We've been asked for a drill guidance system for C1-C2 fusion. An integrator wants it for one university hospital's spine laboratory, where surgeons rehearse on models. It has to hold a drill guide on the planned path and feed their air drill along it. They need a 3.2 mm hole up to 35 mm deep, thrust up to 100 N and feed up to 2 mm/s. The hole should start within 1 mm of the plan. The drill can't be changed: 190 mm long, a 26 mm body, and a neck 12 mm across and 19 mm long.

The surgeon brings the drill to the site with one hand, so freeing it may take no more than a 25 N squeeze. Let go, press stop or lose a supply, and the drill must stay where it is. It also mustn't give way at full thrust on a near-upright path, half a metre from where its support is bolted down. The drill and whatever guides the bit must come off quickly for steam. Whatever aims the guide must lift off for cleaning and go back only one way round. Their tracking needs three marker capsules, 13 mm across and 8 high, fixed beside it. Everything stands on a bench of 1200 by 700 mm and weighs under 13 kg. The hospital's cabinet gives 6 V at 10 A, 9 V at 2 A and air at 8 bar. It holds the stop circuit and has room for one more unit of ours.

We'd build ten sets a year. We're a small precision machine shop with two fitters, so nothing may depend on dedicated moulds or dies.

## Design

## What the thrust and the path ask

Two jobs differ by a factor of more than a hundred. Aiming a guide means carrying tens of grams. Drilling means holding 100 N at 0.5 m, which is up to 50 N m at a joint. Laying a tube on a line and choosing its height takes five axes. Stop must leave the drill locked, so the lock must work without any supply.

## Two arms, and how the second one locks

| Choice | Option | At the brief's limits | Result |
|---|---|---|---|
| Layout | one powered arm | 50 N m at a joint; a giant hobby servo stalls at 2.4 | loses |
| | light servo arm for the guide, hand-set arm for the drill | each sized for its own job | chosen |
| Brake | flat disc, 10,000 N, 14.8 mm mean radius | 0.35 × 10,000 × 0.0148 = 52 N m | no margin |
| | 25° cone, same springs and radius | 52 / (sin 25° + 0.35 cos 25°) = 70 N m | chosen |
| Release | air at 8 bar | 10,000 N needs 12,500 mm², a 126 mm piston | too big |
| | oil at 210 bar | 577 mm² gives 12,100 N | chosen |
| Feed | air cylinder | a 13 mm bore is enough, but air lurches as the bit breaks through | loses |
| | stepper and ball screw | 0.01 mm a step | chosen |

The oil comes from an air-over-oil booster. With its valves and safety relay it is our one unit in the cabinet.

## Servo arm: torque at each axis

The links are 146 and 187 mm, with the guide 72 mm beyond the wrist. Hobby servos bear about a third of their stall torque for long. Needs are estimated from part masses, with the guide above the site.

| Axis | Needs, N m | Steady | Stall |
|---|---|---|---|
| Waist, upright | friction | 0.20 | 0.59 |
| Shoulder | 0.3 | 0.80 | 2.4 |
| Elbow | 0.38 | 0.43 | 1.3 |
| Wrist | 0.1 | 0.31 | 0.94 |
| Roll | nearly balanced | 0.13 | 0.38 |

The elbow is the tight one. Hand and guide (0.19 kg at 0.22 m) and the forearm's far end (0.13 kg at 0.12 m) ask 0.56 N m. Two tension springs hooked in series pull 4.7 N at 39 mm and take off 0.18. Five acetal balls carry the turntable. The shoulder and elbow have friction discs opposite the servo, and the wrist has a ball bearing. A bronze journal carries the gripper, so the small roll servo only turns it.

The sixth servo closes two jaws, which slide on ground 3 mm rods. They lie in a waist of the guide, whose shoulders stop it from sliding through.

## A guide that comes apart for steam

The guide is 26 mm across and 104 long, hollow to spare the elbow. The 3.2 mm bit runs only in a steel sleeve with a 3.3 mm bore. The sleeve screws into the tube's floor and holds a loose plug under its head. A coin undoes it, and no piece can drop toward the wound.

## Holding arm: six equal joints

Two tubes, 42 mm outside and 35 inside, join through mitred corners. Stretched out, the arm reaches 0.75 m to the tilt bolt. As a 0.5 m cantilever the tube bends 100 × 500³ / (3 × 69,000 × 79,000) = 0.8 mm under full thrust. On a near-upright path most of that costs depth, not aim.

Each joint is a cartridge. Two nested pairs of disc springs draw a phenolic-lined cone into a hardened seat. The angle matters: tan 25° = 0.47 is above the friction of 0.35, so the cone doesn't wedge when the oil lifts the springs' force. A wave spring then keeps the free cone seated with 130 N, so the joint locks where it stands. The springs press on a nut that is reset as the lining wears. They give their 10,000 N over 0.9 mm, so each 0.1 mm that the cone sinks costs about 8 N m. At 0.25 mm only 50 are left, and the nut must be reset before that.

The lever in the handle throws two microswitches. The cabinet sends oil only when both have changed over. Its spring presses with 23 N, 14 mm from the pivot. At mid-grip that takes 23 × 14 / 34 = 9.5 N, and 23 × 14 / 16 = 20 N for a finger right against the pivot's end, 16 mm out. A spring twice as strong would ask 40 N there. The two switch leaves, 25 mm out, come on top: up to 25 N, each may press with 1.5 N, which the chosen switch has to keep.

## Feed stage

100 N on a 2 mm lead needs 100 × 0.002 / (2π × 0.9) = 0.035 N m; the motor holds 0.18 at full current. At the driver's 0.33 A of 0.8 it can still push about 200 N, too much for the brakes at long reach. So the drill mount hangs on four thin beams with a strain bridge, and the driver limits thrust to 100 N.

The saddle runs 100 mm on two miniature rails. The drill's neck lies in a vee under a cap with two screws. Rails, table and mount each sit against machined edges. The saddle has none on its rail blocks, only M2 screws in 2.2 mm holes, so it is trued to the travel once, as they are tightened.

A 195 mm bit stands 183 mm out of the collet. The guide takes 104 and the gap to the bone 10. Of the remaining 69 mm, 42 is drilled and the rest stays between chuck and guide.

## Materials and processes at ten sets

| Pieces | Material | Process | What it asks of the shape |
|---|---|---|---|
| Docking plates | acetal | milled from sheet | flat, 6 mm |
| Servo brackets, forks | 5052, 1.52 mm | laser, brake | one bend radius; the brackets' pivot holes drilled after bending |
| Drum, turntable, jaws, driver box | ABS | printed | bores for the jaws' rods reamed |
| Gripper body, stage body, saddle, table, base plate | 6061 | milled | few set-ups |
| Corners, column, foot, coupling | 6061 | turned, then milled or drilled | round blanks |
| Link tubes | 6061 | drawn tube, bored | equal seats at both ends |
| Cone seat | 420 stainless | turned, hardened, ground | cone and cylinder in one piece |
| Spindle, piston, plug | 42CrMo4 | turned | fits cut in one chucking |
| Cone lining | phenolic laminate | turned | bonded to the spindle |
| Guide and plug | PPSU | turned | open, drains through its floor |

Bought: servos, stepper, ball screw, rails, bearings, springs, seals, oil fittings and connectors.

## Lines through turning joints

The 4 mm cable, 4 mm air hose and 1.6 mm oil line run inside the holding arm, through 10 mm spindle bores. Outside they would snag as the joints turn. Below each joint that it crosses, the oil line makes four slack turns of 18 mm, which wind like a spring. Stop discs limit the joints to 150 or 300°. The servo leads run outside, in two bows behind the elbow.

## Assembly and service

Cartridges are built and set on the bench, then slid into warmed housings and keyed by three screws each. The corners close from the foot outward with the lines threaded through, and the brakes are evacuated and filled. The stage is built apart and goes on with one M6 bolt. A feeler in a joint's seam reads lining wear. A cartridge comes out again when its housing is warmed.

## Check against the brief

| Target | Verdict |
|---|---|
| 3.2 mm hole, 35 mm deep | met, 42 mm |
| 100 N, 2 mm/s | met: 60 rev/min at 0.035 N m, of the 0.07 that 0.33 A gives |
| Within 1 mm of plan | missed: 0.3° at the waist alone moves the hole, 148 mm from its axis, 0.8 mm sideways, which leaves 0.2 for the other four axes. Encoders on the servo arm's pivots must correct the servos; how finely has to be worked out over all five axes |
| Given drill fits | not yet: the vee suits the 12 mm neck but is as long as it, 19 mm, with no play between the shoulders. It must be cut to 18.9, like the cap |
| One hand, release under 25 N | squeeze 20 N at most along the whole lever before the switch leaves, met if each leaf presses with no more than 1.5 N; carrying the free arm with one hand is missed without a balancer |
| Drill stays on stop or lost supply | met for the joints once locked: springs hold, oil only frees. Missed for the feed without a brake: its motor's detent, about a tenth of 0.18 N m, is less than the 0.03 that 100 N puts on the screw. Missed for a free arm without a balancer: let go, it sinks while the oil drains through a 0.75 mm bore |
| No giving way at 100 N, 0.5 m | to be tested: 70 against 50 N m by calculation, if a dry, bedded lining reaches a friction of 0.35 and the nut is reset in time; missed once leaking oil wets it, at 33 N m |
| Off for steam | met: two screws, a push-in hose and a coin |
| Aiming arm docks one way | met: pins of 6 and 8 mm |
| Three marker capsules | met: three cups on the lower docking plate, bored 12.9 mm to grip 13 |
| Bench 1200 × 700 mm | met, about 1050 × 615 |
| Under 13 kg | met by estimate as drawn, 11.5 kg; to be checked again with balancer, post and brakes |
| Cabinet supplies | met as drawn: the six servos stall at 8.9 A together, the stepper takes 2 × 0.33 = 0.66 A at most, drill and booster run on 7 bar. The current of brakes and encoders has to be added |
| Ten a year, no moulds or dies | met: our pieces are all cut, bent, turned, milled or printed |

Weak spots, open where a change is named:

- A wetted lining (friction 0.12) creeps at 33 N m. At full stretch with the drill level, 100 N × (0.75 + 0.08) m = 83 N m at the swivel exceeds even the dry value. A seal must keep leaking brake oil off the cone. The upper bush fills the way from the springs to the cone, so the seal's place and a way out for the oil have to be worked out. The instructions keep level drilling within 0.5 m of the column, where the swivel sees at most 50 N m.
- The servos have no brakes, so stop lets the guide sag. Shoulder, elbow and wrist need power-off brakes for the arm's worst pose, at least 0.3, 0.38 and 0.1 N m; what they weigh has to go into the sums for shoulder and elbow. The feed screw has no brake either: without current only the motor's detent holds it. The screw needs a power-off brake that holds at least 100 × 0.002 × 0.9 / (2π) = 0.03 N m, which makes the stage longer. It must come free by hand, or the feed knob couldn't back the bit out of the bone without current.
- With the arm level and 0.28 kg in the jaws, the shoulder would be near stall. It carries only the guide.
- Where the two arms disagree, the stiffer holding arm pulls the guide over. Once it is locked, the encoders must show the guide still within 1 mm of the plan before the feed may start.
- The released arm has no counterbalance; the hand carries it. A spring balancer on a post from the base plate must take its weight, and both draw on the 1.5 kg left. Its pull slants as the arm swings, so it has to be worked out, and tested in every pose for a drop while the oil drains.
- The stroke can't clear the guide. The surgeon must draw the bit straight up before moving sideways. Whether that suits the laboratory has to be asked; if not, the stroke must grow to at least 42 + 10 + 104 = 156 mm.
- The 0.02 mm fits of table and mount will sometimes need hand fitting.

The model that follows has no balancer, feed brake, servo-arm brakes, cone seal or encoders yet. These five and the vee's length hold up its release.

design.py (build123d, millimetres) builds the pieces and their assembly, and ends with product, the parts list, where each made piece names the folder of its shop programs. Its other words: bodies: what moves as one, the first standing still; joins: how the copies of a body hold; joints: a tree, each at 0 in the pose drawn; stops: copies that meet at the end of a range; loops: pins that close a linkage; couples: gears, screws, belts and cables; followers: pushed along until they touch; springs: their two ends; cables: drawn only; order: each copy with the way it comes from, and how far; show: about six seconds of the product at work; stands: false if it is held, hung or bolted down; mounted: what a wall, door or bench holds; yearly: how many are made in a year; spec: the ratings, loads, sizes and flows of such a product; drives: what moves each axis; tools: tool points with their payload; unit: two parts of one bought reducer or screw. Part 1 of 5:

FILE: design.py
"""Drill guidance system for C1-C2 fusion: a servo arm lays a guide tube on the planned path, and a hand-set
self-locking arm holds a motorised stage that feeds a pneumatic drill along that path."""
import math
from collections import defaultdict, namedtuple
from contextlib import contextmanager
from functools import cache

from build123d import *


# ---- Pose, in degrees
SHOULDER_ANGLE, ELBOW_ANGLE, WRIST_ANGLE = 118, 144, 14  # upper arm from the forward level, elbow bend, wrist lift
JAW_OPENING = 20.7  # the guide tube's waist nests between the two pads of each jaw, which give 0.3
COLUMN_AT = (-652.5, -195)  # the servo arm's axis is the origin
SWIVEL, LEAN, BEND, FOREARM_ROLL, WRIST_BEND, WRIST_ROLL, TILT = -22, -53.5, 118, 31, -83.5, 52, 17.5

PITCH = {2: 0.4, 3: 0.5, 4: 0.7, 5: 0.8, 6: 1}
TAP_DRILL = {2: 1.6, 3: 2.5, 4: 3.3, 5: 4.2, 6: 5}
CLEAR = {2: 2.4, 3: 3.4, 4: 4.5, 5: 5.5}
PILOT = {2.2: 1.7, 2.9: 2.3}  # for tapping screws
CAP_HEAD = {2: (3.8, 1.5), 3: (5.5, 2.5), 4: (7, 3), 5: (8.5, 4), 6: (10, 5)}  # across, key
PAN_HEAD = {2: (4, 1.6), 3: (5.6, 2.4), 2.2: (4.2, 1.83), 2.9: (5.5, 2.41)}  # across, high
SUNK_HEAD = 2.24  # ISO 10642, times the thread
CLINCH_HOLE, INSERT_HOLE = 4.2, {2: 3, 3: 4, 4: 5}
DOWEL_TIGHT, DOWEL_FREE = 2.98, 3.02  # reamed for 3 mm dowels
BEARING_TIGHT = 0.01  # N7 and m5 seats of pressed rings

# ---- Docking plates
PLATE_T = 6
FIDUCIAL_X, FIDUCIAL_Y = (-48, 256), (-300, 185)
REMOVABLE_X, REMOVABLE_Y = (-46, 215), (-212, 118)
MARKERS = [(-22, -258), (226, -258), (58, 150)]  # a pose needs three
MARKER_D, MARKER_H, MARKER_STEM, MARKER_STEM_L, CAPSULE_D, CAPSULE_H, CAPSULE_SEAT = 24, 4, 12, 4, 13, 8, 3
DOCK_PINS, DOCK_PIN_L, DOCK_PIN_DEEP = {6: (-20, -185), 8: (190, 90)}, 8, 4  # two diameters, so that the base docks one way only
THUMB_SCREW = (22, 95)
FIDUCIAL_FIXINGS = [(x, y) for x in (5, 165) for y in (-150, 65)]  # countersunk for M5 bench screws, under the removable base
SITE_X, SITE_Y, SITE_T = (-232, -56), (-147, 97), 3

# ---- Base drum, turntable and tray
DRUM_D, DRUM_TOP_D, DRUM_H, DRUM_WALL, DRUM_ROOF = 90, 86, 43, 2.5, 3
TAB_R, TAB_TIP, TAB_T = 52, 57, 3
ROLLER_D, ROLLER_R, ROLLERS, ROLLER_PIN = 6, 36, 5, (1.6, 9.5)
TURNTABLE_Z, TURNTABLE_T = 44, 4
TURNTABLE_SCREWS = [(12, -20), (-32, -20)]
TRAY_X, TRAY_W, TRAY_T = (31, 135), 83, 3
BOARD_AT, BOARD_SIZE, BOARD_HOLES, BOARD_T, BOARD_LIFT = 106, (56, 76), (48, 68), 1.6, 8
HEADER_PITCH, HEADER_PLACES = 2.54, [(x, 12.7 * (k - 1.5)) for x in (-21.5, 21.5) for k in range(4)]  # eight blocks of four three-pin channels
SUPPLY_PADS = ((-4, 33), (-9, 33))  # plus and minus of the screw terminal
PANEL_X, PANEL_H, PANEL_FOOT, PANEL_HOLE_Z = (41, 77), 19, 20, 11.5
PANEL_HOLES = {"spare": (47, 6.2), "switch": (58.5, 6.2), "socket": (70.5, 8.2)}
PANEL_SCREWS = [(51, -26), (70, -26)]

# ---- Servo arm; in each link X runs outward, Y toward the servo's horn, Z up
SHEET, BEND_R = 1.52, 1.6
SHOULDER_Z, UPPER_ARM, FOREARM = 68, 146, 187
Servo = namedtuple("Servo", "length width ears ear_t pitch_x pitch_y up down nose collar horn_d horn_top step", defaults=[None])
GIANT = Servo(66, 30, 83, 4, 75, 17.8, 15, 41, 16.5, 18, 38, 23.5, (10.5, 6))
LARGE = Servo(59, 29, 74, 3, 66.5, 17, 12, 36, 14.5, 16, 25, 19.5)
STANDARD = Servo(40.4, 20, 54.5, 2.5, 49.5, 10, 10, 26.7, 10.1, 13, 24, 16.5)
GEAR_COVER_H, COLLAR_H, SPLINE_D, HORN_T, HORN_PCD = 1, 1.6, 5.9, 2.5, 16.6
EAR_RIB, EAR_WASHER = (1.6, 3), (3.2, 7, 0.5)
DISC_D, DISC_T = 24, 1  # friction discs of the far pivots
PIVOT_D, PIVOT_FLANGE, WAVE_GAP = 6, (11, 0.6), 0.7  # each far pivot runs on a bush that its screw clamps
Cradle = namedtuple("Cradle", "servo fork back plate spring_hole")  # fork's inner width, back wall to the far cheek, side plate's inner face, (x, z)
SHOULDER = Cradle(GIANT, 72, 2 * DISC_T, TURNTABLE_Z + TURNTABLE_T + SHEET - SHOULDER_Z, (-54, 17))
ELBOW = Cradle(LARGE, 63, 2 * DISC_T, 16.5, (-41, -18))
WRIST = Cradle(STANDARD, 56, 2.1, 12, None)
FORK_W, FORK_WEB, FORK_SCREWS, FORK_EYE = 24, 45, (-12, 12), 32
TUBE_D, TUBE_BORE, TUBE_L, TUBE_START, TUBE_DROP = 12.7, 9.5, 113, 29, 14.5  # drop: from the side plates to the tube's axis
HUB_D, HUB_T, HUB_PLUG, HUB_SCREW_AT = 22, 3, 12, 6
ANGLE_W, ANGLE_L, ANGLE_T, ANGLE_R, ANGLE_SCREWS = 25, 31, 1.9, 2, (11.5, 25.5)
WRIST_RISE = ELBOW.plate - WRIST.plate
WRIST_FORK_L, WRIST_FORK_W = 29.3, 25
WRIST_BEARING = (3, 8, 4)
SPACER_FLANGE, SPACER_NOSE = (8, 0.9), (4.5, 0.3)  # the flange spans the clinch nut's hole, the nose bears on the inner ring alone
SPRING_D, SPRING_WIRE = 4.6, 0.55
SPRING_EYE = (SPRING_D - SPRING_WIRE) / 2  # each eye is a coil bent up
TIES, BUNDLE_AT, BUNDLE_TIES, BUNDLE_LANES = (11, 62, 102), (-82, -15.25), (101, 89), (2.6, 1.3, 0, -1.95)
# The leads hang in two bows toward the far side, above and below their ties, which pay out over the arm's whole range
UPPER_BOW, LOWER_BOW, BOW_R, BOW_STEP = (74, 52, 140), (84, 50, 56), 8, 1.5  # their crowns, the innermost lead's radius, from lead to lead
EXTENSION, EXTENSION_AT, EXTENSION_LIFT = (8, 2.6, 24), 29, 9.1  # plug and socket of an extension lead, on the forearm and in the bundle
# The wrist's length leaves room for the roll axis only if a low-profile servo lies inside the fork
ROLL_CASE, ROLL_NOSE, ROLL_EARS, ROLL_SPLINE = (23.5, 8, 16.8), 4, (6.5, -22), (3.9, 2.5)
ROLL_PLATE, ROLL_PLATE_SCREWS = (60, 26, 3.04), (38, 17)
# A plain bearing carries the gripper, and the roll servo only turns it
JOURNAL_D, JOURNAL_L, JOURNAL_FLANGE, JOURNAL_PLAY, SPLINE_HUB = 17, 2.9, (23, 1.3), 0.04, (7, 4)
JOURNAL_SCREWS = [(0, 6.25), (-3.5, -5.2), (3.5, -5.2)]
ROLL_RETAINER, ROLL_RETAINER_SCREWS = (36, 26, 2.7), (29, 19)
ROLL_DOWEL, ROLL_DOWELS, ROLL_FLOAT = (2, 5), [(-9.5, -10.3), (9.5, 10.3)], 0.3  # dowels place the bearing; the servo floats until its spline is home in the journal
ROLL_DOWEL_SLOT = (2.5, 2.04)  # long, wide: the second dowel only clocks the retainer, in a slot that points at the first

# ---- Gripper
GRIP_AXIS, GRIP_EARS_Z, GRIP_WALL_W, GRIP_WALL_H = 48.3, -5.3, 36, 18
DECK_T, DECK_W, DECK_FRONT, CHEEK_T, CHEEK_H = 2.5, 100, 61, 3, 6
ROD_D, ROD_X, ROD_Z, ROD_PLAY, SLIDER_W = 3, (41, 57.8), 7.7, 0.03, 5.4  # the jaws are reamed to run on two ground rods
JAW_GAP, JAW_HEEL, JAW_STROKE = 0.25, (0.3, 30.5), 16
CRANK_D, CRANK_R, CRANK_SWING, CRANK_TOP, CRANK_HUB, LINK_L, LINK_T, LINK_PIN = 20, 8.3, 75, 13.25, (9, 5.5), 21, 2, 2.5
LINK_W, LINK_KNEE = 5, (17, -5)
JAW_Z, JAW_TIP, JAW_ROOT_W, JAW_TIP_W, JAW_PIN, JAW_INSERTS = (-5.5, CRANK_TOP), 88, 19, 6, 12.9, (69, 79)
PAD_T, PAD_W, PAD_PITCH = 2, 4.5, 15.5
GUIDE_D, GUIDE_L, GUIDE_AT, GUIDE_ABOVE = 26, 104, 72, 48
WAIST_D, WAIST_PLAY = 24, 0.5  # the jaws lie in a waist, whose shoulders keep the guide from sliding
END_FLAT = (1, 15)  # deep, long: at the upper ends of guide and drill
# The guide is hollow to spare the servos, and a 3.2 mm bit runs only in a steel sleeve. That is screwed into the tube's floor and holds
# the loose plug under its head: the three come apart for washing and steam, and none can drop toward the wound
GUIDE_HOLLOW, GUIDE_FLOOR, GUIDE_LID, GUIDE_PLUG_L = 20.5, 10, (24, 1.5), 4
SLEEVE_D, SLEEVE_BORE, SLEEVE_PITCH, SLEEVE_HEAD = 5, 3.3, 0.5, (9, 2)

# ---- Holding arm
ARM_D, SEAT_D, DUCT_D = 42, 36, 25  # outside, seats of cartridges and spigots, way through the corners
BASE_SIZE, BASE_T, BASE_AT, BASE_TURN = (305, 385), 12.7, (45, -10), -10  # its middle, from the column
BASE_DUCT_W, BASE_DUCT_DEEP, BASE_DUCT_WALL, BASE_INLETS = 40, 11, 6, {"socket": (-13, 8), "oil": (0, 6), "air": (13, 8)}
UNION_L = 14  # both hoses end in bulkhead unions, threaded all along, that reach through the wall
BASE_FIXINGS, BASE_FIXING_DEEP = (250, 300), 7.5  # M6, for screws from under the bench
FOOT_D, FOOT_H, FOOT_RECESS, FOOT_SPIGOT, FOOT_BORE = 72, 14, 2, 20, 16
COLUMN_L, COLUMN_PCD = 46, 33
LOWER_TUBE_L, UPPER_TUBE_L, LINK_BORE, LINK_SEAT = 217, 257, 35, 30.5
VENT_D, VENTS = 1, {LOWER_TUBE_L: (130, (18, LOWER_TUBE_L - 18)), UPPER_TUBE_L: (40, (UPPER_TUBE_L - 45,))}  # pin holes in the tubes: angle, places
ROTOR_LEG, STATOR_LEG, WRIST_LEG, MITRE_CONE = 26, 34, 47, 9  # from the face to the corner; the cone starts past the corner
MITRE_SCREWS, MITRE_SEAT, MITRE_CBORE = [(-2, -16), (-2, 16)], 9, 7.5
MITRE_DOWELS = [(-14, -11.5), (-14, 11.5)]
SPIGOT_L, BOND, SET_SCREW_AT = 25, 0.06, 17  # bonded spigots and their set screws
WRIST_HUB_L = 18

# ---- Joint cartridge: disc springs draw a lined cone home, oil takes their force off it; z = 0 is the fixed housing's face
SEAM, WEAR_GAP, CARTRIDGE_L = 0.8, 0.6, 26  # all that turns can sink by the gap, which is 0.25 of lining; a feeler in the seam reads it
JOINT_GAP = SEAM + WEAR_GAP
SEAM_SEAL = (38.5, 1.6)  # an O-ring in the rotor's mouth keeps liquid from the cone
SEAT_TIGHT, SEAT_SCREW_AT, SEAT_SCREWS = 0.02, 9.6, (45, 90, 135)  # three screws key it; it slides in and out of a housing warmed to 80 C
# At a friction of 0.35 the cone first creeps at 70 N m and holds 123 once bedded; at 0.12 it holds 33 and 42
CONE_TOP_D, CONE_Z, CONE_ANGLE, LINING_T = 32, (-0.7, 4.3), 25, 1.5
CONE_FLOOR, SPINDLE_TOP = CONE_Z[0] - WEAR_GAP, CONE_Z[1] + WEAR_GAP
SPINDLE_D, SPINDLE_BORE, SPINDLE_END, SPINDLE_PCD, SPINDLE_DOWEL_L = 14, 10, -32, 19, 12
STOP_T, STOP_R, LUG_H, LUG_ANGLE = 3.42, 18, 3.4, 36  # tab and lug meet on 5.6 mm2 and bear 114 N m
ROTOR_POCKET_D, ROTOR_POCKET, ROTOR_FLOOR = 36.4, SPINDLE_TOP + STOP_T - JOINT_GAP, 3.5
UPPER_BUSH, BUSH_PLAY, BUSH_TIGHT = (SPINDLE_D, 16, 5), 0.03, 0.03
DISC_SPRING, DISC_SPRING_FITTED, SPRING_FLOOR = (31.5, 16.3, 2), 2.3, -5  # 2.75 high when free; two nested pairs press with 10,000 N as fitted
SHIM = (SPINDLE_D, 20, 0.2)  # a hard face for the springs; the plain stem centres it all the way
PISTON_TOP, PISTON_STEP, PISTON_END = SPRING_FLOOR - 2 * (DISC_SPRING_FITTED + DISC_SPRING[2]) - SHIM[2], -17.7, -21.9
PISTON_D, PISTON_NECK, PISTON_BORE, PISTON_PLAY = 32, 17, 14.2, 0.05  # 577 mm2: 174 bar balance the springs, 210 bar raise the piston off the nut
# The springs press on a bronze nut, which is also the spindle's lower journal. It is set, and wear is taken up, under 210 bar:
# it is run up to the piston, turned back by one flat of the spindle's octagon (0.06) and locked there by its set screw
NUT_PITCH, NUT_PILOT_END, NUT_FLANGE_D, NUT_SCREW_AT, NUT_SCREW_L = 0.5, -24.6, 19.8, -30, 3
SPINDLE_THREAD, OCTAGON, SPANNER_HOLE, SPANNER_HOLES = (-28, -23.8), 12.2, (2, 1.5), (90, 180, 270)
# A wave spring on the nut's flange keeps the released cone in its seat with 130 N, so the joint locks where it stands, and drags by 1.6 N m
SEATING_SPRING = (17.2, NUT_FLANGE_D, 1.5)
NUT_FLANGE_TOP = -CARTRIDGE_L - SEATING_SPRING[2]
GROOVE_W, GROOVE_DEEP, PISTON_GROOVE, PLUG_GROOVE = 2, 1.2, -16.8, -20.8  # for 1.5 mm cord of NBR, 90 Shore
# The plug slides in, a pin through the seat's wall clocks its oil port to the seat's screws, and a ring nut holds it
PLUG_FACE, PLUG_NOSE, PLUG_SHOULDER, PLUG_STEP_D = -18.2, 32.6, -23.2, 30
PLUG_PIN, PLUG_PIN_AT, PLUG_NOTCH_W, PLUG_NOTCH_FLOOR = (1.5, 4), -22.35, 1.6, -21.5
RING_THREAD, RING_PITCH, RING_NOTCH = 34, 0.75, (3.2, 1)
PORT_R, TEE_D, TEE_H, TEE_PORT_Z, TEE_PORT_L, TEE_SPLAY = 12.5, 4.8, 5.5, 2.6, 5, 67  # the ferrules point round the nut, one each way
TEE_ROOM_D, TEE_ROOM_AT, TEE_ROOM = 20, 5.5, 6.2
# The oil line is formed hot on a mandrel, so its bends are free of stress. Below each joint that it crosses it is a slack coil,
# which winds up and down like a torsion spring: 0.7 % of strain at 150 degrees
OIL_LINE_D, COIL_D, COIL_PITCH, COIL_TURNS, COIL_TOP, LEAD_R = 1.6, 18, 1.7, 4, -33.2, 11.2
COIL_END = COIL_TOP - COIL_TURNS * COIL_PITCH
OIL_LANE, CABLE_LANE, CABLE_BEND = (-3.6, 0), (1, 2.3), 12  # in the spindles' bores
SPINDLE_SCREWS, SPINDLE_DOWELS = [[(SPINDLE_PCD / 2 * math.cos(math.radians(a)), SPINDLE_PCD / 2 * math.sin(math.radians(a))) for a in range(start, 360, 90)] for start in (45, 0)]
WIDE_SPAN, NARROW_SPAN = 300, 150  # what the two stop discs allow

# ---- Handle and coupling; z runs toward the stage, the lever hangs at +x
HANDLE_W, HANDLE_RING, HANDLE_FLANGE, HANDLE_END_D, HANDLE_SPIGOT = 27, 6, (78, 82), 38, (28, 8)
HANDLE_ROOM, HANDLE_CORNERS = (26, 4.5), 36.5  # the grip's four edges are turned off to this diameter
LEVER_SLOT, LEVER_ROOF = (13, 7, 77.5), 5  # wide, from, to
LEVER_PIVOT, LEVER_L, LEVER_W, LEVER_BACK, LEVER_SWING = (8.5, 71), 62, 12, 3.45, 23
HANDLE_PIN_HOLE, FLANGE_NOTCH = (2, 9), ((-12, 4), 14.5)  # on the near side: diameter and place; across, floor
PLUNGER_D, PLUNGER_ARM, PLUNGER_END, PLUNGER_L, PLUNGER_CUP = 10, 14, -11, 7, 7.2
# The squeezed lever throws two microswitches, and only with both thrown does the cabinet send oil to the brakes
MICRO_CASE, MICRO_HOLES, MICRO_FOOT, MICRO_BUTTON = (12.8, 6.5, 5.8), 6.5, 1.5, (-1.5, 1.6)
MICRO_PINS, MICRO_PIN_L, MICRO_Z, MICRO_POCKET, MICRO_FLOOR = (-5.08, 0, 5.08), 3.5, 41, (12, 19.4, 3.3), -9.5
LEAF_HINGE, LEAF, LEAF_LIFT, LEAF_SWING = (-5.4, 5.3), (10.8, 0.3, 3.2), 12.5, 10.5  # each spring leaf trips at 6.4 from the holes and bottoms at 5.8
# A set screw in the lever works each leaf: with the lever on its stop it is run in to the click and 0.3 further
TRIP_SCREW_AT, TRIP_SCREW_L, TRIP_SCREW_OUT, LEAF_PRESSED = 25.2, 8, 1, 6.1
CABLE_WAY, CABLE_WAY_END, CABLE_WINDOW, CABLE_WINDOW_W = (-4, 3, 12), 32, (14, 30), 9
KEY_W, KEY_Z, KEY_H, KEY_SCREW = 8, (71, 86), 8.5, 75
COUPLING_L, COUPLING_PIN, COUPLING_SLOT, COUPLING_FLOOR, COUPLING_SET_AT = 29.5, 22, 14, 11.5, 4
TILT_BOLT, TILT_HOLE, TILT_SEAT = 6, 6.3, (10.5, 6.5)
COUPLING_EARS = [(-20, 0), (20, 0), (20, COUPLING_PIN - 4), (5, COUPLING_L), (-5, COUPLING_L), (-20, COUPLING_PIN - 4)]
TONGUE_R, TONGUE_H, TONGUE_BASE, TONGUE_SCREWS, TILT_STOP = 9.5, 15, (22, 40, 4), (-5, 5), 45

# ---- Stage; x rises from its back toward the drill, z runs up from the motor's face
ADAPTER_T, ADAPTER_W, ADAPTER_Z, TONGUE_Z = 9.53, 50, (5, 198), 109
ADAPTER_SCREWS = [(y, z) for y in (-8, 8) for z in (82, 136)]
STAGE_W, STAGE_H, STAGE_Z, STAGE_FLOOR, STAGE_WALL, STAGE_CORNER = 58, 24.8, (5, 182), 3, 3, 3.3
STAGE_ROOM, LOW_CHANNEL, HIGH_CHANNEL = (12, 156), 18, 29
SCREW_X, SCREW_LEAD, SCREW_BEARING, FLOAT_WALL = 14, 2, (6, 13, 5), (25, 30, 16)
RAIL_Y, RAIL_Z, RAIL_HOLES, RAIL_PITCH, RAIL_W, RAIL_H = 17, 84.5, 9, 15, 7, 8  # miniature rails of size 7
LEDGE_W, LEDGE_H, LEDGES = 2, 0.8, ((38, 74), (90, 128))  # each rail is pushed against two ledges
SIDE_HOLE, SIDE_HOLES, SIDE_HOLE_PITCH, SIDE_HOLE_AT = (1.6, 1.5), 7, 21, (14, 100)
CLIP_D, CLIP_T, CLIP_W, CLIP_REACH, CLIP_X, CLIPS = 3, 1.2, 7, 7, 5, (25, 100)  # the sensors' leads are clipped to the far wall
BLOCK_Z, BLOCK_HOLES, BLOCK_CLEAR = 30.5, (12, 13), 2.2
SADDLE_W, SADDLE_Z, SADDLE_BRIDGE, POST_W, POST_L = 51, (12.5, 55), 46.5, 7, 8
NUT_HOLES = [(10.5 * math.sin(math.radians(a)), 10.5 * math.cos(math.radians(a))) for a in (30, 150, 210, 330)]
TABLE_X, TABLE_Z, TABLE_RELIEF = (26.5, 33), (7, 61), (34, 1.8)
REGISTER, REGISTER_PLAY = 1, 0.02  # the table sits between the saddle's posts, the mount between the table's lips
TABLE_SCREWS = [(y, z) for y in (-22, 22) for z in (16.5, 51)]
MOUNT_SCREWS = [(y, z) for y in (-22, 22) for z in (10.5, 57.5)]
COVER_T, COVER_SCREWS = 1.21, [(-12.5, 8.5), (12.5, 8.5), (-18, 175), (18, 175)]
END_SCREWS = [(x, y) for x in (7, 19) for y in (-23, 23)]
MOTOR_PLATE_X, END_CAP_L, END_CAP_LIP, RETAINER_SCREWS = (-3.5, 39), 18, (31, 9), (-10.5, 10.5)
SENSORS, SENSOR_Y, SENSOR_GROOVE, MAGNET = (49, 152.5), 4.5, (4, 3), (3, 1.5)  # Hall switches, their wire way and the saddle's magnet
STROKE, SHAFT_COUPLING_Z, COUPLING_SCREWS = 100, 7.5, (3, 13)
MOTOR_W, MOTOR_L, MOTOR_HOLES, MOTOR_PILOT = 35, 41, 26, 22  # NEMA 14
BOX_L, BOX_WALL, DRIVER_BOARD, DRIVER_Y = 45, 2, (32, 42), 5
LAMP_HOLE = (2, 8, -28)  # diameter, x, z
GROMMET, GROMMET_Z, BOX_SOCKET_Z = (8, 12, 16), -20, -35  # bore, hole, flange; the stage unplugs at an M8 connector
# Keyed sockets of 1 mm pitch (JST SH) on the driver board: poles, x, y, and 1 on the front or -1 on the back
DRIVER_SOCKETS = {"stage cable": (6, -5, -17.4, 1), "motor": (4, 10.5, -17.4, -1), "lower sensor": (3, -4.5, -12, 1), "upper sensor": (3, 3.5, -12, 1), "bridge": (5, 4.5, -17.4, 1)}
SOCKET_H, PLUG_H, PLUG_DEEP = 4.25, 5, 3
KNOB_D, KNOB_L, KNOB_STEM, KNOB_STEM_L, SHAFT_FLAT = 12.5, 12, 8, 45, 2  # its set screw lies flush, on the shaft's flat
DRILL_X, DRILL_TIP, DRILL_NECK, DRILL_NECK_D, DRILL_D, DRILL_L = 55, -42, (20, 39), 12, 26, 190
MOUNT_T, MOUNT_W, MOUNT_SLITS, SLIT_W = 7, 55, (24, 44), 2.4
MOUNT_RELIEF, BEAM_T, BEAM_Y = 1.2, 2, (6, 18.4)  # the mount hangs on four beams between its feet: 580 microstrain at 100 N
VEE_TOP = 51.5  # the drill's neck lies in a vee of 90 degrees
BAND_W, BAND_GAP, BAND_SCREWS, BAND_SEAT = 24, 0.5, (-9, 9), 4  # two screws from the front free the drill for sterilising

LOW, HIGH = (Align.CENTER, Align.CENTER, Align.MIN), (Align.CENTER, Align.CENTER, Align.MAX)
CUT = Mode.SUBTRACT

# ---- Turned sections: (diameter, z) rising in z; a third number is the radius of the arc that leads to that point
MARKER_OUTSIDE = [(MARKER_STEM - 0.8, -MARKER_STEM_L), (MARKER_STEM + 0.1, 0.5 - MARKER_STEM_L), (MARKER_STEM + 0.1, 0), (MARKER_D, 0), (MARKER_D, MARKER_H - 1), (MARKER_D - 2, MARKER_H)]
MARKER_INSIDE = [(0, -MARKER_STEM_L), (0, MARKER_H - CAPSULE_SEAT), (CAPSULE_D - 0.1, MARKER_H - CAPSULE_SEAT), (CAPSULE_D - 0.1, MARKER_H - 0.3), (CAPSULE_D + 0.6, MARKER_H)]
MARKER_BARB = (MARKER_STEM - 0.6, -2.5, 1.1)  # grooves: diameter, lower edge, width
PIVOT_L = WAVE_GAP + SHEET + 2 * DISC_T
PIVOT_OUTSIDE = [(PIVOT_D - 0.5, -PIVOT_L), (PIVOT_D - 0.1, 0.2 - PIVOT_L), (PIVOT_D - 0.1, 0), (PIVOT_FLANGE[0], 0), PIVOT_FLANGE]
PIVOT_INSIDE = [(3.2, -PIVOT_L), (3.2, PIVOT_FLANGE[1])]
SPACER_OUTSIDE = [(SPACER_NOSE[0], -SPACER_NOSE[1]), (SPACER_NOSE[0], 0), (SPACER_FLANGE[0], 0), SPACER_FLANGE]
SPACER_INSIDE = [(3.1, -SPACER_NOSE[1]), (3.1, SPACER_FLANGE[1])]
HUB_OUTSIDE = [(HUB_D, 0), (HUB_D, HUB_T - 0.5), (HUB_D - 1, HUB_T), (TUBE_BORE - 0.1, HUB_T), (TUBE_BORE - 0.1, HUB_T + HUB_PLUG - 0.6), (TUBE_BORE - 1.3, HUB_T + HUB_PLUG)]
JOURNAL_OUTSIDE = [(JOURNAL_FLANGE[0], 0), JOURNAL_FLANGE, (JOURNAL_D - JOURNAL_PLAY, JOURNAL_FLANGE[1]), (JOURNAL_D - JOURNAL_PLAY, JOURNAL_L - 0.2), (JOURNAL_D - 0.5, JOURNAL_L)]
JOURNAL_INSIDE = [(SPLINE_HUB[0], 0), (SPLINE_HUB[0], JOURNAL_L)]
GUIDE_RIM = GUIDE_L - GUIDE_LID[1]
GUIDE_OUTSIDE = [(GUIDE_D - 1, 0), (GUIDE_D, 0.5), (GUIDE_D, GUIDE_RIM - 0.5), (GUIDE_D - 1, GUIDE_RIM)]
GUIDE_INSIDE = [(SLEEVE_D, 0), (SLEEVE_D, GUIDE_FLOOR), (GUIDE_HOLLOW, GUIDE_FLOOR + 0.3 * (GUIDE_HOLLOW - SLEEVE_D)), (GUIDE_HOLLOW, GUIDE_RIM - 0.3), (GUIDE_HOLLOW + 0.6, GUIDE_RIM)]
GUIDE_WAIST = (WAIST_D, GUIDE_L - GUIDE_ABOVE + JAW_Z[0] - WAIST_PLAY, JAW_Z[1] - JAW_Z[0] + 2 * WAIST_PLAY)
GUIDE_PLUG_OUTSIDE = [(GUIDE_HOLLOW - 1, -GUIDE_PLUG_L), (GUIDE_HOLLOW - 0.06, 0.5 - GUIDE_PLUG_L), (GUIDE_HOLLOW - 0.06, 0), (GUIDE_LID[0], 0), (GUIDE_LID[0], GUIDE_LID[1] - 0.4), (GUIDE_LID[0] - 0.8, GUIDE_LID[1])]
GUIDE_PLUG_INSIDE = [(SLEEVE_D + 0.03, -GUIDE_PLUG_L), (SLEEVE_D + 0.03, GUIDE_LID[1] - SLEEVE_HEAD[1]), (SLEEVE_HEAD[0] + 0.5, GUIDE_LID[1] - SLEEVE_HEAD[1]), (SLEEVE_HEAD[0] + 0.5, GUIDE_LID[1])]
FOOT_OUTSIDE = [(FOOT_SPIGOT - 1, -2), (FOOT_SPIGOT - 0.1, -1.5), (FOOT_SPIGOT - 0.1, 0), (FOOT_D - 1, 0), (FOOT_D, 0.5), (FOOT_D, FOOT_H - 2), (FOOT_D - 4, FOOT_H)]
FOOT_INSIDE = [(FOOT_BORE, -2), (FOOT_BORE, FOOT_H - FOOT_RECESS), (ARM_D + 0.1, FOOT_H - FOOT_RECESS), (ARM_D + 0.1, FOOT_H - 0.3), (ARM_D + 0.7, FOOT_H)]
COLUMN_OUTSIDE = [(ARM_D, 0), (ARM_D, COLUMN_L - 0.5), (ARM_D - 1, COLUMN_L)]
COLUMN_INSIDE = [(SEAT_D + 1, 0), (SEAT_D, 0.5), (SEAT_D, CARTRIDGE_L + 0.2), (DUCT_D, CARTRIDGE_L + 0.2), (DUCT_D, COLUMN_L)]
ROTOR_FLOOR_TOP = ROTOR_POCKET + ROTOR_FLOOR
ROTOR_INSIDE = [(SEAM_SEAL[0] + 0.6, 0), (SEAM_SEAL[0], 0.3), SEAM_SEAL, (ROTOR_POCKET_D, SEAM_SEAL[1]), (ROTOR_POCKET_D, ROTOR_POCKET), (SPINDLE_BORE + 2, ROTOR_POCKET), (SPINDLE_BORE + 2, ROTOR_FLOOR_TOP)]
WRIST_HUB_OUTSIDE = [(ARM_D, 0), (ARM_D, WRIST_HUB_L)]
WRIST_HUB_INSIDE = ROTOR_INSIDE + [(SEAT_D, ROTOR_FLOOR_TOP), (SEAT_D, WRIST_HUB_L - 0.4), (SEAT_D + 0.8, WRIST_HUB_L)]
CONE_SLOPE = 2 * math.tan(math.radians(CONE_ANGLE))
LINING_OUTSIDE = [(CONE_TOP_D - CONE_SLOPE * (CONE_Z[1] - z), z) for z in CONE_Z]
LINING_INSIDE = [(d - 2 * LINING_T, z) for d, z in LINING_OUTSIDE]
BUSH_FLOOR, THREAD_CORE = CONE_FLOOR - UPPER_BUSH[2], RING_THREAD - 0.8
SEAT_CONE = [(CONE_TOP_D - CONE_SLOPE * (CONE_Z[1] - CONE_FLOOR), CONE_FLOOR), LINING_OUTSIDE[1]]
SEAT_OUTSIDE = [(SEAT_D - 0.4, -CARTRIDGE_L), (SEAT_D + SEAT_TIGHT, 0.8 - CARTRIDGE_L), (SEAT_D + SEAT_TIGHT, 0), (ARM_D, 0), (ARM_D, SEAM), (SEAT_D, SEAM), (SEAT_D, CONE_Z[1] + LUG_H - 0.3), (SEAT_D - 0.6, CONE_Z[1] + LUG_H)]
SEAT_INSIDE = [(RING_THREAD, -CARTRIDGE_L), (RING_THREAD, PLUG_SHOULDER + 0.4), (THREAD_CORE, PLUG_SHOULDER + 0.4), (THREAD_CORE, PLUG_GROOVE - 0.7), (PLUG_NOSE, PLUG_GROOVE - 0.1), (PLUG_NOSE, PLUG_FACE - 0.3),
               (PISTON_D, PLUG_FACE), (PISTON_D, SPRING_FLOOR - 0.4), (PISTON_D - 0.8, SPRING_FLOOR), (UPPER_BUSH[1], SPRING_FLOOR),
               (UPPER_BUSH[1], CONE_FLOOR - 0.3), (UPPER_BUSH[1] + 0.6, CONE_FLOOR), *SEAT_CONE, (CONE_TOP_D, CONE_Z[1] + LUG_H)]
SPINDLE_OUTSIDE = [(SPINDLE_D - 1.4, SPINDLE_END), (SPINDLE_D - 0.7, SPINDLE_END + 0.4), (SPINDLE_D - 0.7, SPINDLE_THREAD[0]), (SPINDLE_D, SPINDLE_THREAD[0] + 0.3),
                   (SPINDLE_D, SPINDLE_THREAD[1]), (SPINDLE_D - BUSH_PLAY, SPINDLE_THREAD[1] + 0.5), (SPINDLE_D - BUSH_PLAY, CONE_Z[0] - 0.2),
                   (SPINDLE_D + 0.4, CONE_Z[0]), *[(d - BOND, z) for d, z in LINING_INSIDE], (LINING_INSIDE[1][0] - 0.5, SPINDLE_TOP)]
SPINDLE_INSIDE = [(SPINDLE_BORE + 0.6, SPINDLE_END), (SPINDLE_BORE, SPINDLE_END + 0.4), (SPINDLE_BORE, SPINDLE_TOP - 1), (SPINDLE_BORE + 2, SPINDLE_TOP)]
PISTON_OUTSIDE = [(PISTON_NECK - 0.4, PISTON_END), (PISTON_NECK - PISTON_PLAY, PISTON_END + 0.5), (PISTON_NECK - PISTON_PLAY, PISTON_STEP), (PISTON_D - PISTON_PLAY, PISTON_STEP), (PISTON_D - PISTON_PLAY, PISTON_TOP - 0.3), (PISTON_D - 0.7, PISTON_TOP)]
PISTON_INSIDE = [(PISTON_BORE, PISTON_END), (PISTON_BORE, PISTON_TOP)]
PISTON_RING_GROOVE = (PISTON_D - 2 * GROOVE_DEEP, PISTON_GROOVE, GROOVE_W)
PLUG_OUTSIDE = [(PLUG_STEP_D - 0.4, -CARTRIDGE_L), (PLUG_STEP_D, 0.2 - CARTRIDGE_L), (PLUG_STEP_D, PLUG_SHOULDER), (PLUG_NOSE - PISTON_PLAY, PLUG_SHOULDER),
                (PLUG_NOSE - PISTON_PLAY, PLUG_FACE - 0.3 + PISTON_PLAY / 2), (PISTON_D, PLUG_FACE)]
PLUG_INSIDE = [(PISTON_NECK + 0.6, -CARTRIDGE_L), (PISTON_NECK, 0.3 - CARTRIDGE_L), (PISTON_NECK, PLUG_FACE - 0.3), (PISTON_NECK + 0.6, PLUG_FACE)]
PLUG_RING_GROOVE, NECK_RING_GROOVE = (PLUG_NOSE - 2 * GROOVE_DEEP, PLUG_GROOVE, GROOVE_W), (PISTON_NECK + 2 * GROOVE_DEEP, PLUG_GROOVE, GROOVE_W)
RING_NUT_OUTSIDE = [(RING_THREAD, -CARTRIDGE_L), (RING_THREAD, PLUG_SHOULDER - 0.4), (THREAD_CORE, PLUG_SHOULDER)]
RING_NUT_INSIDE = [(PLUG_STEP_D + 0.2, -CARTRIDGE_L), (PLUG_STEP_D + 0.2, PLUG_SHOULDER - 0.2), (PLUG_STEP_D + 0.6, PLUG_SHOULDER)]
BRAKE_NUT_OUTSIDE = [(NUT_FLANGE_D - 0.6, SPINDLE_END), (NUT_FLANGE_D, SPINDLE_END + 0.3), (NUT_FLANGE_D, NUT_FLANGE_TOP), (PISTON_NECK - BUSH_PLAY, NUT_FLANGE_TOP),
                     (PISTON_NECK - BUSH_PLAY, PISTON_END - 0.3), (PISTON_NECK - 0.4, PISTON_END)]
BRAKE_NUT_INSIDE = [(SPINDLE_D, SPINDLE_END), (SPINDLE_D, PISTON_END - 0.3), (SPINDLE_D + 0.2, PISTON_END)]
HANDLE_END = HANDLE_FLANGE[1] + HANDLE_SPIGOT[1]
HANDLE_OUTSIDE = [(SEAT_D - 1, -7), (SEAT_D - BOND, -6.5), (SEAT_D - BOND, 0), (ARM_D, 0), (ARM_D, HANDLE_RING - 2), (HANDLE_END_D, HANDLE_RING), (HANDLE_END_D, HANDLE_FLANGE[1]), (HANDLE_SPIGOT[0] - 0.05, HANDLE_FLANGE[1]), (HANDLE_SPIGOT[0] - 0.05, HANDLE_END - 0.6), (HANDLE_SPIGOT[0] - 1.2, HANDLE_END)]
HANDLE_INSIDE = [(HANDLE_ROOM[0], -7), HANDLE_ROOM, (0, HANDLE_ROOM[1]), (0, HANDLE_END)]
HANDLE_WAIST = (HANDLE_CORNERS, HANDLE_RING, HANDLE_FLANGE[0] - HANDLE_RING)
PLUNGER_OUTSIDE = [(0, -PLUNGER_D / 2), (PLUNGER_D - 0.06, -0.03, PLUNGER_D / 2 - 0.03), (PLUNGER_D - 0.06, PLUNGER_L - 0.3), (PLUNGER_D - 0.7, PLUNGER_L)]
COUPLING_OUTSIDE = [(HANDLE_END_D - 1, 0), (HANDLE_END_D, 0.5), (HANDLE_END_D, COUPLING_L)]
COUPLING_INSIDE = [(HANDLE_SPIGOT[0] + 1, 0), (HANDLE_SPIGOT[0], 0.5), (HANDLE_SPIGOT[0], HANDLE_SPIGOT[1] + 0.5), (0, HANDLE_SPIGOT[1] + 0.5), (0, COUPLING_L)]
KNOB_OUTSIDE = [(KNOB_D - 1, -KNOB_L), (KNOB_D, 0.5 - KNOB_L), (KNOB_D, 0), (KNOB_STEM, 0), (KNOB_STEM, KNOB_STEM_L - 0.4), (KNOB_STEM - 0.8, KNOB_STEM_L)]


def mitre_outside(leg, spigot=False):
    """The turned blank of a corner half: a barrel that ends in a cone."""
    start = [(SEAT_D - 1.2, -SPIGOT_L), (SEAT_D - BOND, 0.6 - SPIGOT_L), (SEAT_D - BOND, 0)] if spigot else []
    return start + [(ARM_D, 0), (ARM_D, leg + MITRE_CONE), (ARM_D - 14, leg + MITRE_CONE + 7)]


def mitre_inside(kind, leg):
    start = {"rotor": ROTOR_INSIDE + [(DUCT_D, ROTOR_FLOOR_TOP)],
             "stator": [(SEAT_D + 1, 0), (SEAT_D, 0.5), (SEAT_D, CARTRIDGE_L + 0.2), (DUCT_D, CARTRIDGE_L + 0.2)],
             "tube": [(DUCT_D + 2, -SPIGOT_L), (DUCT_D, 1 - SPIGOT_L)]}[kind]
    return start + [(DUCT_D, leg + MITRE_CONE + 7)]


def link_inside(length):
    """Both ends of a link tube are bored: for a cartridge at z = 0, for a spigot at the other."""
    start = [(SEAT_D + 1, 0), (SEAT_D, 0.5), (SEAT_D, LINK_SEAT), (LINK_BORE, LINK_SEAT + 0.5)]
    return start + [(d, length - z) for d, z in reversed(start)]


# ======== Features that many pieces share
def block(x, y, z, mode=Mode.ADD):
    """A box between two values on each axis."""
    with Locations((min(x), min(y), min(z))):
        Box(abs(x[1] - x[0]), abs(y[1] - y[0]), abs(z[1] - z[0]), align=Align.MIN, mode=mode)


def both(width):
    return -width / 2, width / 2


def grid(a, b):
    return [(u, v) for u in both(a) for v in both(b)]


def outward(angle):
    """The level direction at an angle from x."""
    return Vector(math.cos(math.radians(angle)), math.sin(math.radians(angle)), 0)


def facing(way, *points):
    """Places on a face that looks along way."""
    return Locations(*[Plane(p, z_dir=way).location for p in points])


def drill(d, depth, pointed=False):
    Cylinder(d / 2, depth, align=HIGH, mode=CUT)
    if pointed:
        with Locations((0, 0, -depth)):
            Cone(0, d / 2, 0.3 * d, align=HIGH, mode=CUT)


def tap(d, depth):
    """A blind thread, drilled three pitches deeper."""
    drill(d, depth)
    drill(TAP_DRILL[d], depth + 3 * PITCH[d])


def countersink(d):
    Cone(d / 2, (SUNK_HEAD * d) / 2, (SUNK_HEAD - 1) * d / 2, align=HIGH, mode=CUT)


def section(outside, inside=None):
    """Half the section of a turned piece, on the XZ plane."""
    inside = inside or [(0, outside[0][1]), (0, outside[-1][1])]
    ring = list(outside) + list(reversed(inside)) + [outside[0]]
    with BuildSketch(Plane.XZ) as half:
        with BuildLine():
            for a, b in zip(ring, ring[1:]):
                if len(b) > 2:
                    RadiusArc((a[0] / 2, a[1]), (b[0] / 2, b[1]), -b[2])
                elif a[:2] != b:
                    Line((a[0] / 2, a[1]), (b[0] / 2, b[1]))
        make_face()
    return half.sketch


def groove(d, z, width, inner=False):
    """A turned groove with its floor at diameter d."""
    with BuildSketch(Plane.XY.offset(z)) as ring:
        Circle(d / 2 + (0 if inner else 3))
        if not inner:
            Circle(d / 2, mode=CUT)
    extrude(ring.sketch, amount=width, mode=CUT)


def strip(plane, inner, thick=SHEET, radius=BEND_R):
    """The section of a bent strip; inner is the line of its inside face, which turns left at each bend."""
    points = [Vector(p) for p in inner]
    out = [(b - a).normalized().cross(Vector(0, 0, 1)) for a, b in zip(points, points[1:])]
    shift = [out[0], *((m + n) / (1 + m.dot(n)) for m, n in zip(out, out[1:])), out[-1]]
    outer = [p + s * thick for p, s in zip(points, shift)]
    with BuildSketch(plane) as sketch:
        with BuildLine():
            FilletPolyline(*points, radius=radius)
            FilletPolyline(*outer, radius=radius + thick)
            Line(points[0], outer[0])
            Line(points[-1], outer[-1])
        make_face()
    return sketch.sketch


def hub_pattern(centre=8):
    Cylinder(centre / 2, 2 * SHEET + 1, mode=CUT)
    with PolarLocations(HORN_PCD / 2, 4):
        Cylinder(CLEAR[2] / 2, 2 * SHEET + 1, mode=CUT)


# ======== Standard parts
def shank(d, length):
    with BuildPart() as rod:
        Cylinder(d / 2, length, align=HIGH)
        chamfer(rod.edges().group_by(Axis.Z)[0], 0.12 * d)
    return rod.part


def hex_socket(top, key, depth):
    with BuildSketch(Plane.XY.offset(top)) as socket:
        RegularPolygon(key / 2, 6, major_radius=False)
    extrude(socket.sketch, amount=-depth, mode=CUT)


@cache
def make_cap_screw(d, length):
    with BuildPart() as screw:
        Cylinder(CAP_HEAD[d][0] / 2, d, align=LOW)
        chamfer(screw.edges().group_by(Axis.Z)[-1], 0.08 * d)
        add(shank(d, length))
        hex_socket(d, CAP_HEAD[d][1], 0.55 * d)
    return screw.part


@cache
def make_pan_screw(d, length):
    across, high = PAN_HEAD[d]
    with BuildPart() as screw:
        revolve(section([(across, 0), (across, 0.45 * high), (0.6 * across, high, 0.6 * across)]), Axis.Z)
        if d in PILOT:  # a tapping screw ends in a point
            revolve(section([(0.2 * d, -length), (d, 0.8 * d - length), (d, 0)]), Axis.Z)
        else:
            add(shank(d, length))
        with Locations((0, 0, high)):
            Box(0.5 * across, 0.2 * d, high, mode=CUT)
            Box(0.2 * d, 0.5 * across, high, mode=CUT)
    return screw.part


@cache
def make_button_screw(length):
    with BuildPart() as screw:
        revolve(section([(5.7, 0), (5.7, 0.25), (2.5, 1.65, 3.2)]), Axis.Z)
        add(shank(3, length))
        hex_socket(1.65, 2, 1.1)
    return screw.part


@cache
def make_sunk_screw(d, length):
    with BuildPart() as screw:
        add(shank(d, length))
        Cone(d / 2, SUNK_HEAD * d / 2, (SUNK_HEAD - 1) * d / 2, align=HIGH)
        hex_socket(0, 0.65 * d, 0.5 * d)
    return screw.part

@cache
def make_set_screw(d, length):
    with BuildPart() as screw:
        add(shank(d, length))
        hex_socket(0, d / 2, 0.4 * d)
    return screw.part


@cache
def make_nut(d, flats, high):
    with BuildPart() as nut:
        with BuildSketch():
            RegularPolygon(flats / 2, 6, major_radius=False)
            Circle(d / 2, mode=CUT)
        extrude(amount=high)
        revolve(section([(flats, 0), (1.16 * flats, 0.06 * flats), (1.16 * flats, high - 0.06 * flats), (flats, high)]), Axis.Z, mode=Mode.INTERSECT)
    return nut.part


@cache
def make_turned(outside, inside=None):
    """Washers, spacers, dowels, inserts and bearing rings."""
    with BuildPart() as piece:
        revolve(section(outside, inside), Axis.Z)
    return piece.part


def make_ring(bore, outside, high, z=0):
    return make_turned(((outside, z), (outside, z + high)), ((bore, z), (bore, z + high)))


def make_dowel(d, length):
    return make_turned(((0.8 * d, 0), (d, 0.1 * d), (d, length - 0.1 * d), (0.8 * d, length)))


def make_inner_ring(size):
    return make_ring(size[0], size[0] + 0.32 * (size[1] - size[0]), size[2])


def make_outer_ring(size):
    bore, outside, wide = size
    race, shield = outside - 0.32 * (outside - bore), bore + 0.32 * (outside - bore) + 0.3
    return make_turned(((outside, 0), (outside, wide)), ((race, 0), (race, 0.3), (shield, 0.3), (shield, wide - 0.3), (race, wide - 0.3), (race, wide)))


def make_flanged_outer_ring():
    _, outside, wide = WRIST_BEARING
    return make_turned(((outside, 0), (outside, wide - 0.9), (outside + 1.5, wide - 0.9), (outside + 1.5, wide)), ((6.4, 0), (6.4, 0.3), (4.9, 0.3), (4.9, wide - 0.3), (6.4, wide - 0.3), (6.4, wide)))


def make_wrapped_bush(size):
    bore, outside, long = size
    return make_turned(((outside - 0.4, 0), (outside + BUSH_TIGHT, 0.6), (outside + BUSH_TIGHT, long - 0.6), (outside - 0.4, long)), ((bore + 0.4, 0), (bore, 0.2), (bore, long - 0.2), (bore + 0.4, long)))


def make_clinch_nut():
    return make_turned(((CLINCH_HOLE, -0.9), (CLINCH_HOLE, 0), (6.3, 0), (6.3, 1.5)), ((3, -0.9), (3, 1.5)))


@cache
def make_o_ring(bore):
    with BuildPart() as ring:
        Torus(bore / 2 + 0.75, 0.75)
    return ring.part


def make_disc_spring():
    outside, bore, thick = DISC_SPRING
    return make_turned(((outside, 0), (outside, thick), (bore + 0.6, DISC_SPRING_FITTED)), ((outside - 0.6, 0), (bore, DISC_SPRING_FITTED - thick), (bore, DISC_SPRING_FITTED)))


def make_cable_bush():
    bore, outside, under = SPINDLE_BORE, SPINDLE_BORE + 2.1, -ROTOR_FLOOR - STOP_T
    return make_turned(((outside - 0.4, under), (outside, under + 1), (outside, 0), (outside + 1, 0), (outside + 1, 0.5)), ((bore, under), (bore, 0), (bore + 1, 0.5)))


def make_grommet():
    bore, hole, flange = GROMMET
    return make_turned(((flange - 1, -BOX_WALL - 2), (flange, -BOX_WALL - 1.5), (flange, -BOX_WALL), (hole, -BOX_WALL), (hole, 0), (flange, 0), (flange, 1.5), (flange - 1, 2)),
                       ((bore, -BOX_WALL - 2), (bore, 2)))


def make_lock_nut():
    with BuildPart() as nut:
        add(make_ring(6, 10, 4))
        block(both(10), both(2), (3, 4), CUT)  # slot for a peg spanner
    return nut.part


def make_thumb_screw():
    with BuildPart() as screw:
        revolve(section([(8, 0), (8, 6), (15.2, 6), (16, 6.4), (16, 9.1), (15.2, 9.5)]), Axis.Z)
        with Locations((0, 0, 7.75)), PolarLocations(8, 24):
            Box(0.7, 0.7, 3.5, rotation=(0, 0, 45), mode=CUT)
        add(shank(4, 10))
    return screw.part


def make_fitting(d, length, flats, body, high, bore):
    """A hose fitting or round connector that screws into a port at z = 0."""
    with BuildPart() as fitting:
        with BuildSketch():
            RegularPolygon(flats / 2, 6, major_radius=False)
        extrude(amount=3)
        Cylinder(body / 2, high, align=LOW)
        add(shank(d, length))
        Cylinder(bore / 2, 2 * (high + length), mode=CUT)
    return fitting.part


def make_angle_plug():
    """A moulded M8 connector that screws on a panel socket at z = 0; its cable leaves along +x."""
    with BuildPart() as plug:
        revolve(section([(10, 4), (10, 13), (9, 13), (9, 23), (7, 24)], [(8, 4), (8, 10), (0, 10), (0, 24)]), Axis.Z)
        with facing((1, 0, 0), (0, 0, 19)):
            Cone(4, 2.8, 18, align=LOW)
    return plug.part


def make_board_socket(poles):
    with BuildPart() as socket:
        Box(poles + 2, 2.9, SOCKET_H, align=LOW)
        with Locations((0, 0, SOCKET_H)):
            Box(poles + 0.8, 1.9, PLUG_DEEP, align=HIGH, mode=CUT)
            block(both(1), (0, 2), (-PLUG_DEEP, 0), CUT)  # the keyway
    return socket.part


def make_board_plug(poles):
    with BuildPart() as plug:
        Box(poles + 0.84, 1.94, PLUG_H, align=LOW)
        block(both(0.9), (0, 1.4), (0, PLUG_H))  # the key
    return plug.part


def make_cable_clip():
    """A P-clip, closed; the cables run along y above the origin and the screw lies at +x."""
    with BuildPart() as clip:
        with BuildSketch(Plane.XZ):
            Rectangle(CLIP_REACH + CLIP_W / 2, 2 * CLIP_T, align=Align.MIN)
            with Locations((0, CLIP_D / 2 + CLIP_T)):
                Circle(CLIP_D / 2 + CLIP_T)
                Circle(CLIP_D / 2, mode=CUT)
        extrude(amount=CLIP_W / 2, both=True)
        fillet(clip.edges().filter_by(Axis.Z).group_by(Axis.X)[-1], 3)
        with Locations((CLIP_REACH, 0, 2 * CLIP_T)):
            drill(CLEAR[3], 2 * CLIP_T)
    return clip.part


# ======== Docking plates
def make_fiducial_base():
    with BuildPart() as plate:
        block(FIDUCIAL_X, FIDUCIAL_Y, (0, PLATE_T))
        fillet(plate.edges().filter_by(Axis.Z), 2)
        for d, places in ((MARKER_STEM, MARKERS), *[(d - 0.07, [place]) for d, place in DOCK_PINS.items()], (INSERT_HOLE[4], [THUMB_SCREW]), (CLEAR[5], FIDUCIAL_FIXINGS)):
            with Locations(*places):
                Hole(d / 2)
        with Locations(*[(x, y, PLATE_T) for x, y in FIDUCIAL_FIXINGS]):
            countersink(5)
    return plate.part


TAB_HOLES = grid(TAB_R * math.sqrt(2), TAB_R * math.sqrt(2))
BOARD_SCREWS = [(BOARD_AT + x, y) for x, y in grid(*BOARD_HOLES)]


def make_removable_base():
    with BuildPart() as plate:
        block(REMOVABLE_X, REMOVABLE_Y, (0, PLATE_T))
        fillet(plate.edges().filter_by(Axis.Z), 2)
        for d, places in ((INSERT_HOLE[3], TAB_HOLES + BOARD_SCREWS), (CLEAR[4], [THUMB_SCREW])):
            with Locations(*places):
                Hole(d / 2)
        for d, place in DOCK_PINS.items():
            with facing((0, 0, -1), place):
                drill(d + 0.1, DOCK_PIN_DEEP)
    return plate.part


def make_marker_cup():
    with BuildPart() as cup:
        revolve(section(MARKER_OUTSIDE, MARKER_INSIDE), Axis.Z)
        groove(*MARKER_BARB)
    return cup.part


def make_marker_capsule():
    return make_turned(((CAPSULE_D - 1, 0), (CAPSULE_D, 0.5), (CAPSULE_D, CAPSULE_H - 5), (CAPSULE_D - 10, CAPSULE_H, 5)))


def make_site_pad():
    with BuildPart() as pad:
        block(SITE_X, SITE_Y, (0, SITE_T))
    return pad.part


# ======== Servos; the ears' underside is z = 0 and the output is the z axis
def ear_holes(s):
    return [(s.nose - s.length / 2 + x, y) for x, y in grid(s.pitch_x, s.pitch_y)]


def ear_ends(s):
    return [s.nose - s.length / 2 + x for x in both(s.ears)]


@cache
def make_servo_case(s, ribbed=True):
    middle = s.nose - s.length / 2
    with BuildPart() as case:
        block((s.nose - s.length, s.nose), both(s.width), (-s.down, s.up - GEAR_COVER_H))
        fillet(case.edges().filter_by(Axis.Z), 1.5)
        chamfer(case.edges().group_by(Axis.Z)[-1], 0.8)
        if s.step:  # the lid is lower over the motor
            block((s.nose - s.length, s.nose - s.length + s.step[0]), both(s.width), (s.up - GEAR_COVER_H - s.step[1], s.up), CUT)
        for z in (-3, 6 - s.down):  # seams between lid, middle and floor
            with BuildSketch(Plane.XY.offset(z)), Locations((middle, 0)):
                Rectangle(s.length + 1, s.width + 1)
                RectangleRounded(s.length - 0.6, s.width - 0.6, 1.2, mode=CUT)
            extrude(amount=0.3, mode=CUT)
        with BuildSketch():
            with Locations((middle, 0)):
                RectangleRounded(s.ears, s.width - 1, 2)
            with Locations(*ear_holes(s)):
                Circle(CLEAR[3] / 2, mode=CUT)
        extrude(amount=s.ear_t)
        if ribbed:  # a gusset on each ear, between its screws
            with BuildSketch(Plane.XZ), Locations((middle, s.ear_t)):
                Polygon((0.5 - s.ears / 2, 0), (s.ears / 2 - 0.5, 0), (s.length / 2, EAR_RIB[1]), (-s.length / 2, EAR_RIB[1]), align=None)
            extrude(amount=EAR_RIB[0] / 2, both=True)
        with BuildSketch(Plane.XY.offset(s.up)):  # raised cover of the gear train, with a lobe over the motor's pinion
            reach = 0.66 * (s.length - s.nose)
            Circle(0.4 * s.width)
            with Locations((-reach / 2, 0)):
                Rectangle(reach, 0.8 * s.width)
            with Locations((-reach, 0)):
                Circle(0.2 * s.width)
        extrude(amount=-GEAR_COVER_H)
        with Locations((0, 0, s.up)):
            Cylinder(s.collar / 2, COLLAR_H, align=LOW)
        with Locations((0, 0, s.up + COLLAR_H)):
            drill(SPLINE_D + 0.2, 3)
        with facing((0, 0, -1), *[(middle + x, y, -s.down) for x, y in grid(s.length - 6, s.width - 6)]):
            drill(3.6, 1)  # heads of the four case screws
        block((s.nose, s.nose + 1.5), both(6), (2 - s.down, 5 - s.down))  # grommet of the lead
    return case.part


@cache
def make_servo_output(s):
    """The splined shaft with its disc horn and horn screw."""
    low, under = s.up + COLLAR_H - 3, s.horn_top - HORN_T
    with BuildPart() as output:
        revolve(section([(SPLINE_D, low), (SPLINE_D, low + 3.3), (10, low + 3.3), (10, under), (s.horn_d, under), (s.horn_d, s.horn_top - 0.4), (s.horn_d - 0.8, s.horn_top)]), Axis.Z)
        with Locations((0, 0, s.horn_top)):
            hex_socket(s.horn_top, 2.5, 2)
            with PolarLocations(HORN_PCD / 2, 4):
                drill(PILOT[2.2], HORN_T)
    return output.part


GRIP_SPLINE_TOP = CRANK_TOP - GRIP_EARS_Z - HORN_T


def make_gripper_servo_spline():
    low, top = STANDARD.up + COLLAR_H - 3, GRIP_SPLINE_TOP
    return make_turned(((SPLINE_D, low), (SPLINE_D, top)), ((0, low), (0, top - 5), (2, top - 5), (2, top)))


def make_gripper_horn():
    hub, deep = CRANK_HUB
    with BuildPart() as horn:
        revolve(section([(hub, -deep), (hub, -HORN_T), (CRANK_D, -HORN_T), (CRANK_D, 0)], [(SPLINE_D, -deep), (SPLINE_D, -HORN_T), (CLEAR[2], -HORN_T), (CLEAR[2], 0)]), Axis.Z)
        countersink(2)
        with PolarLocations(CRANK_R, 2):
            drill(2, HORN_T)
    return horn.part


ROLL_FACE = WRIST_FORK_L + SHEET + ROLL_PLATE[2]


def make_roll_servo_case():
    long, wide, high = ROLL_CASE
    with BuildPart() as case:
        block((ROLL_FACE - high - 0.2, ROLL_FACE - 0.2), (ROLL_NOSE - long, ROLL_NOSE), both(wide))
        fillet(case.edges().filter_by(Axis.X), 1.5)
        block((WRIST_FORK_L - 1.2, WRIST_FORK_L), (ROLL_EARS[1] - 2, ROLL_EARS[0] + 2), both(wide - 2))
        with facing((1, 0, 0), *[(WRIST_FORK_L, y, 0) for y in ROLL_EARS]):
            drill(CLEAR[2], 1.2)
        with facing((1, 0, 0), (ROLL_FACE, 0, 0)):
            drill(ROLL_SPLINE[0] + 0.2, 3)
    return case.part


def make_roll_servo_spline():
    d, high = ROLL_SPLINE
    return make_turned(((d, -3), (d, high)), ((0, -3), (0, -1.5), (2, -1.5), (2, high)))


# ======== Drum, turntable and tray
BASE_EARS_Z = TURNTABLE_Z - STANDARD.horn_top
ROLLER_Z = TURNTABLE_Z - ROLLER_D / 2
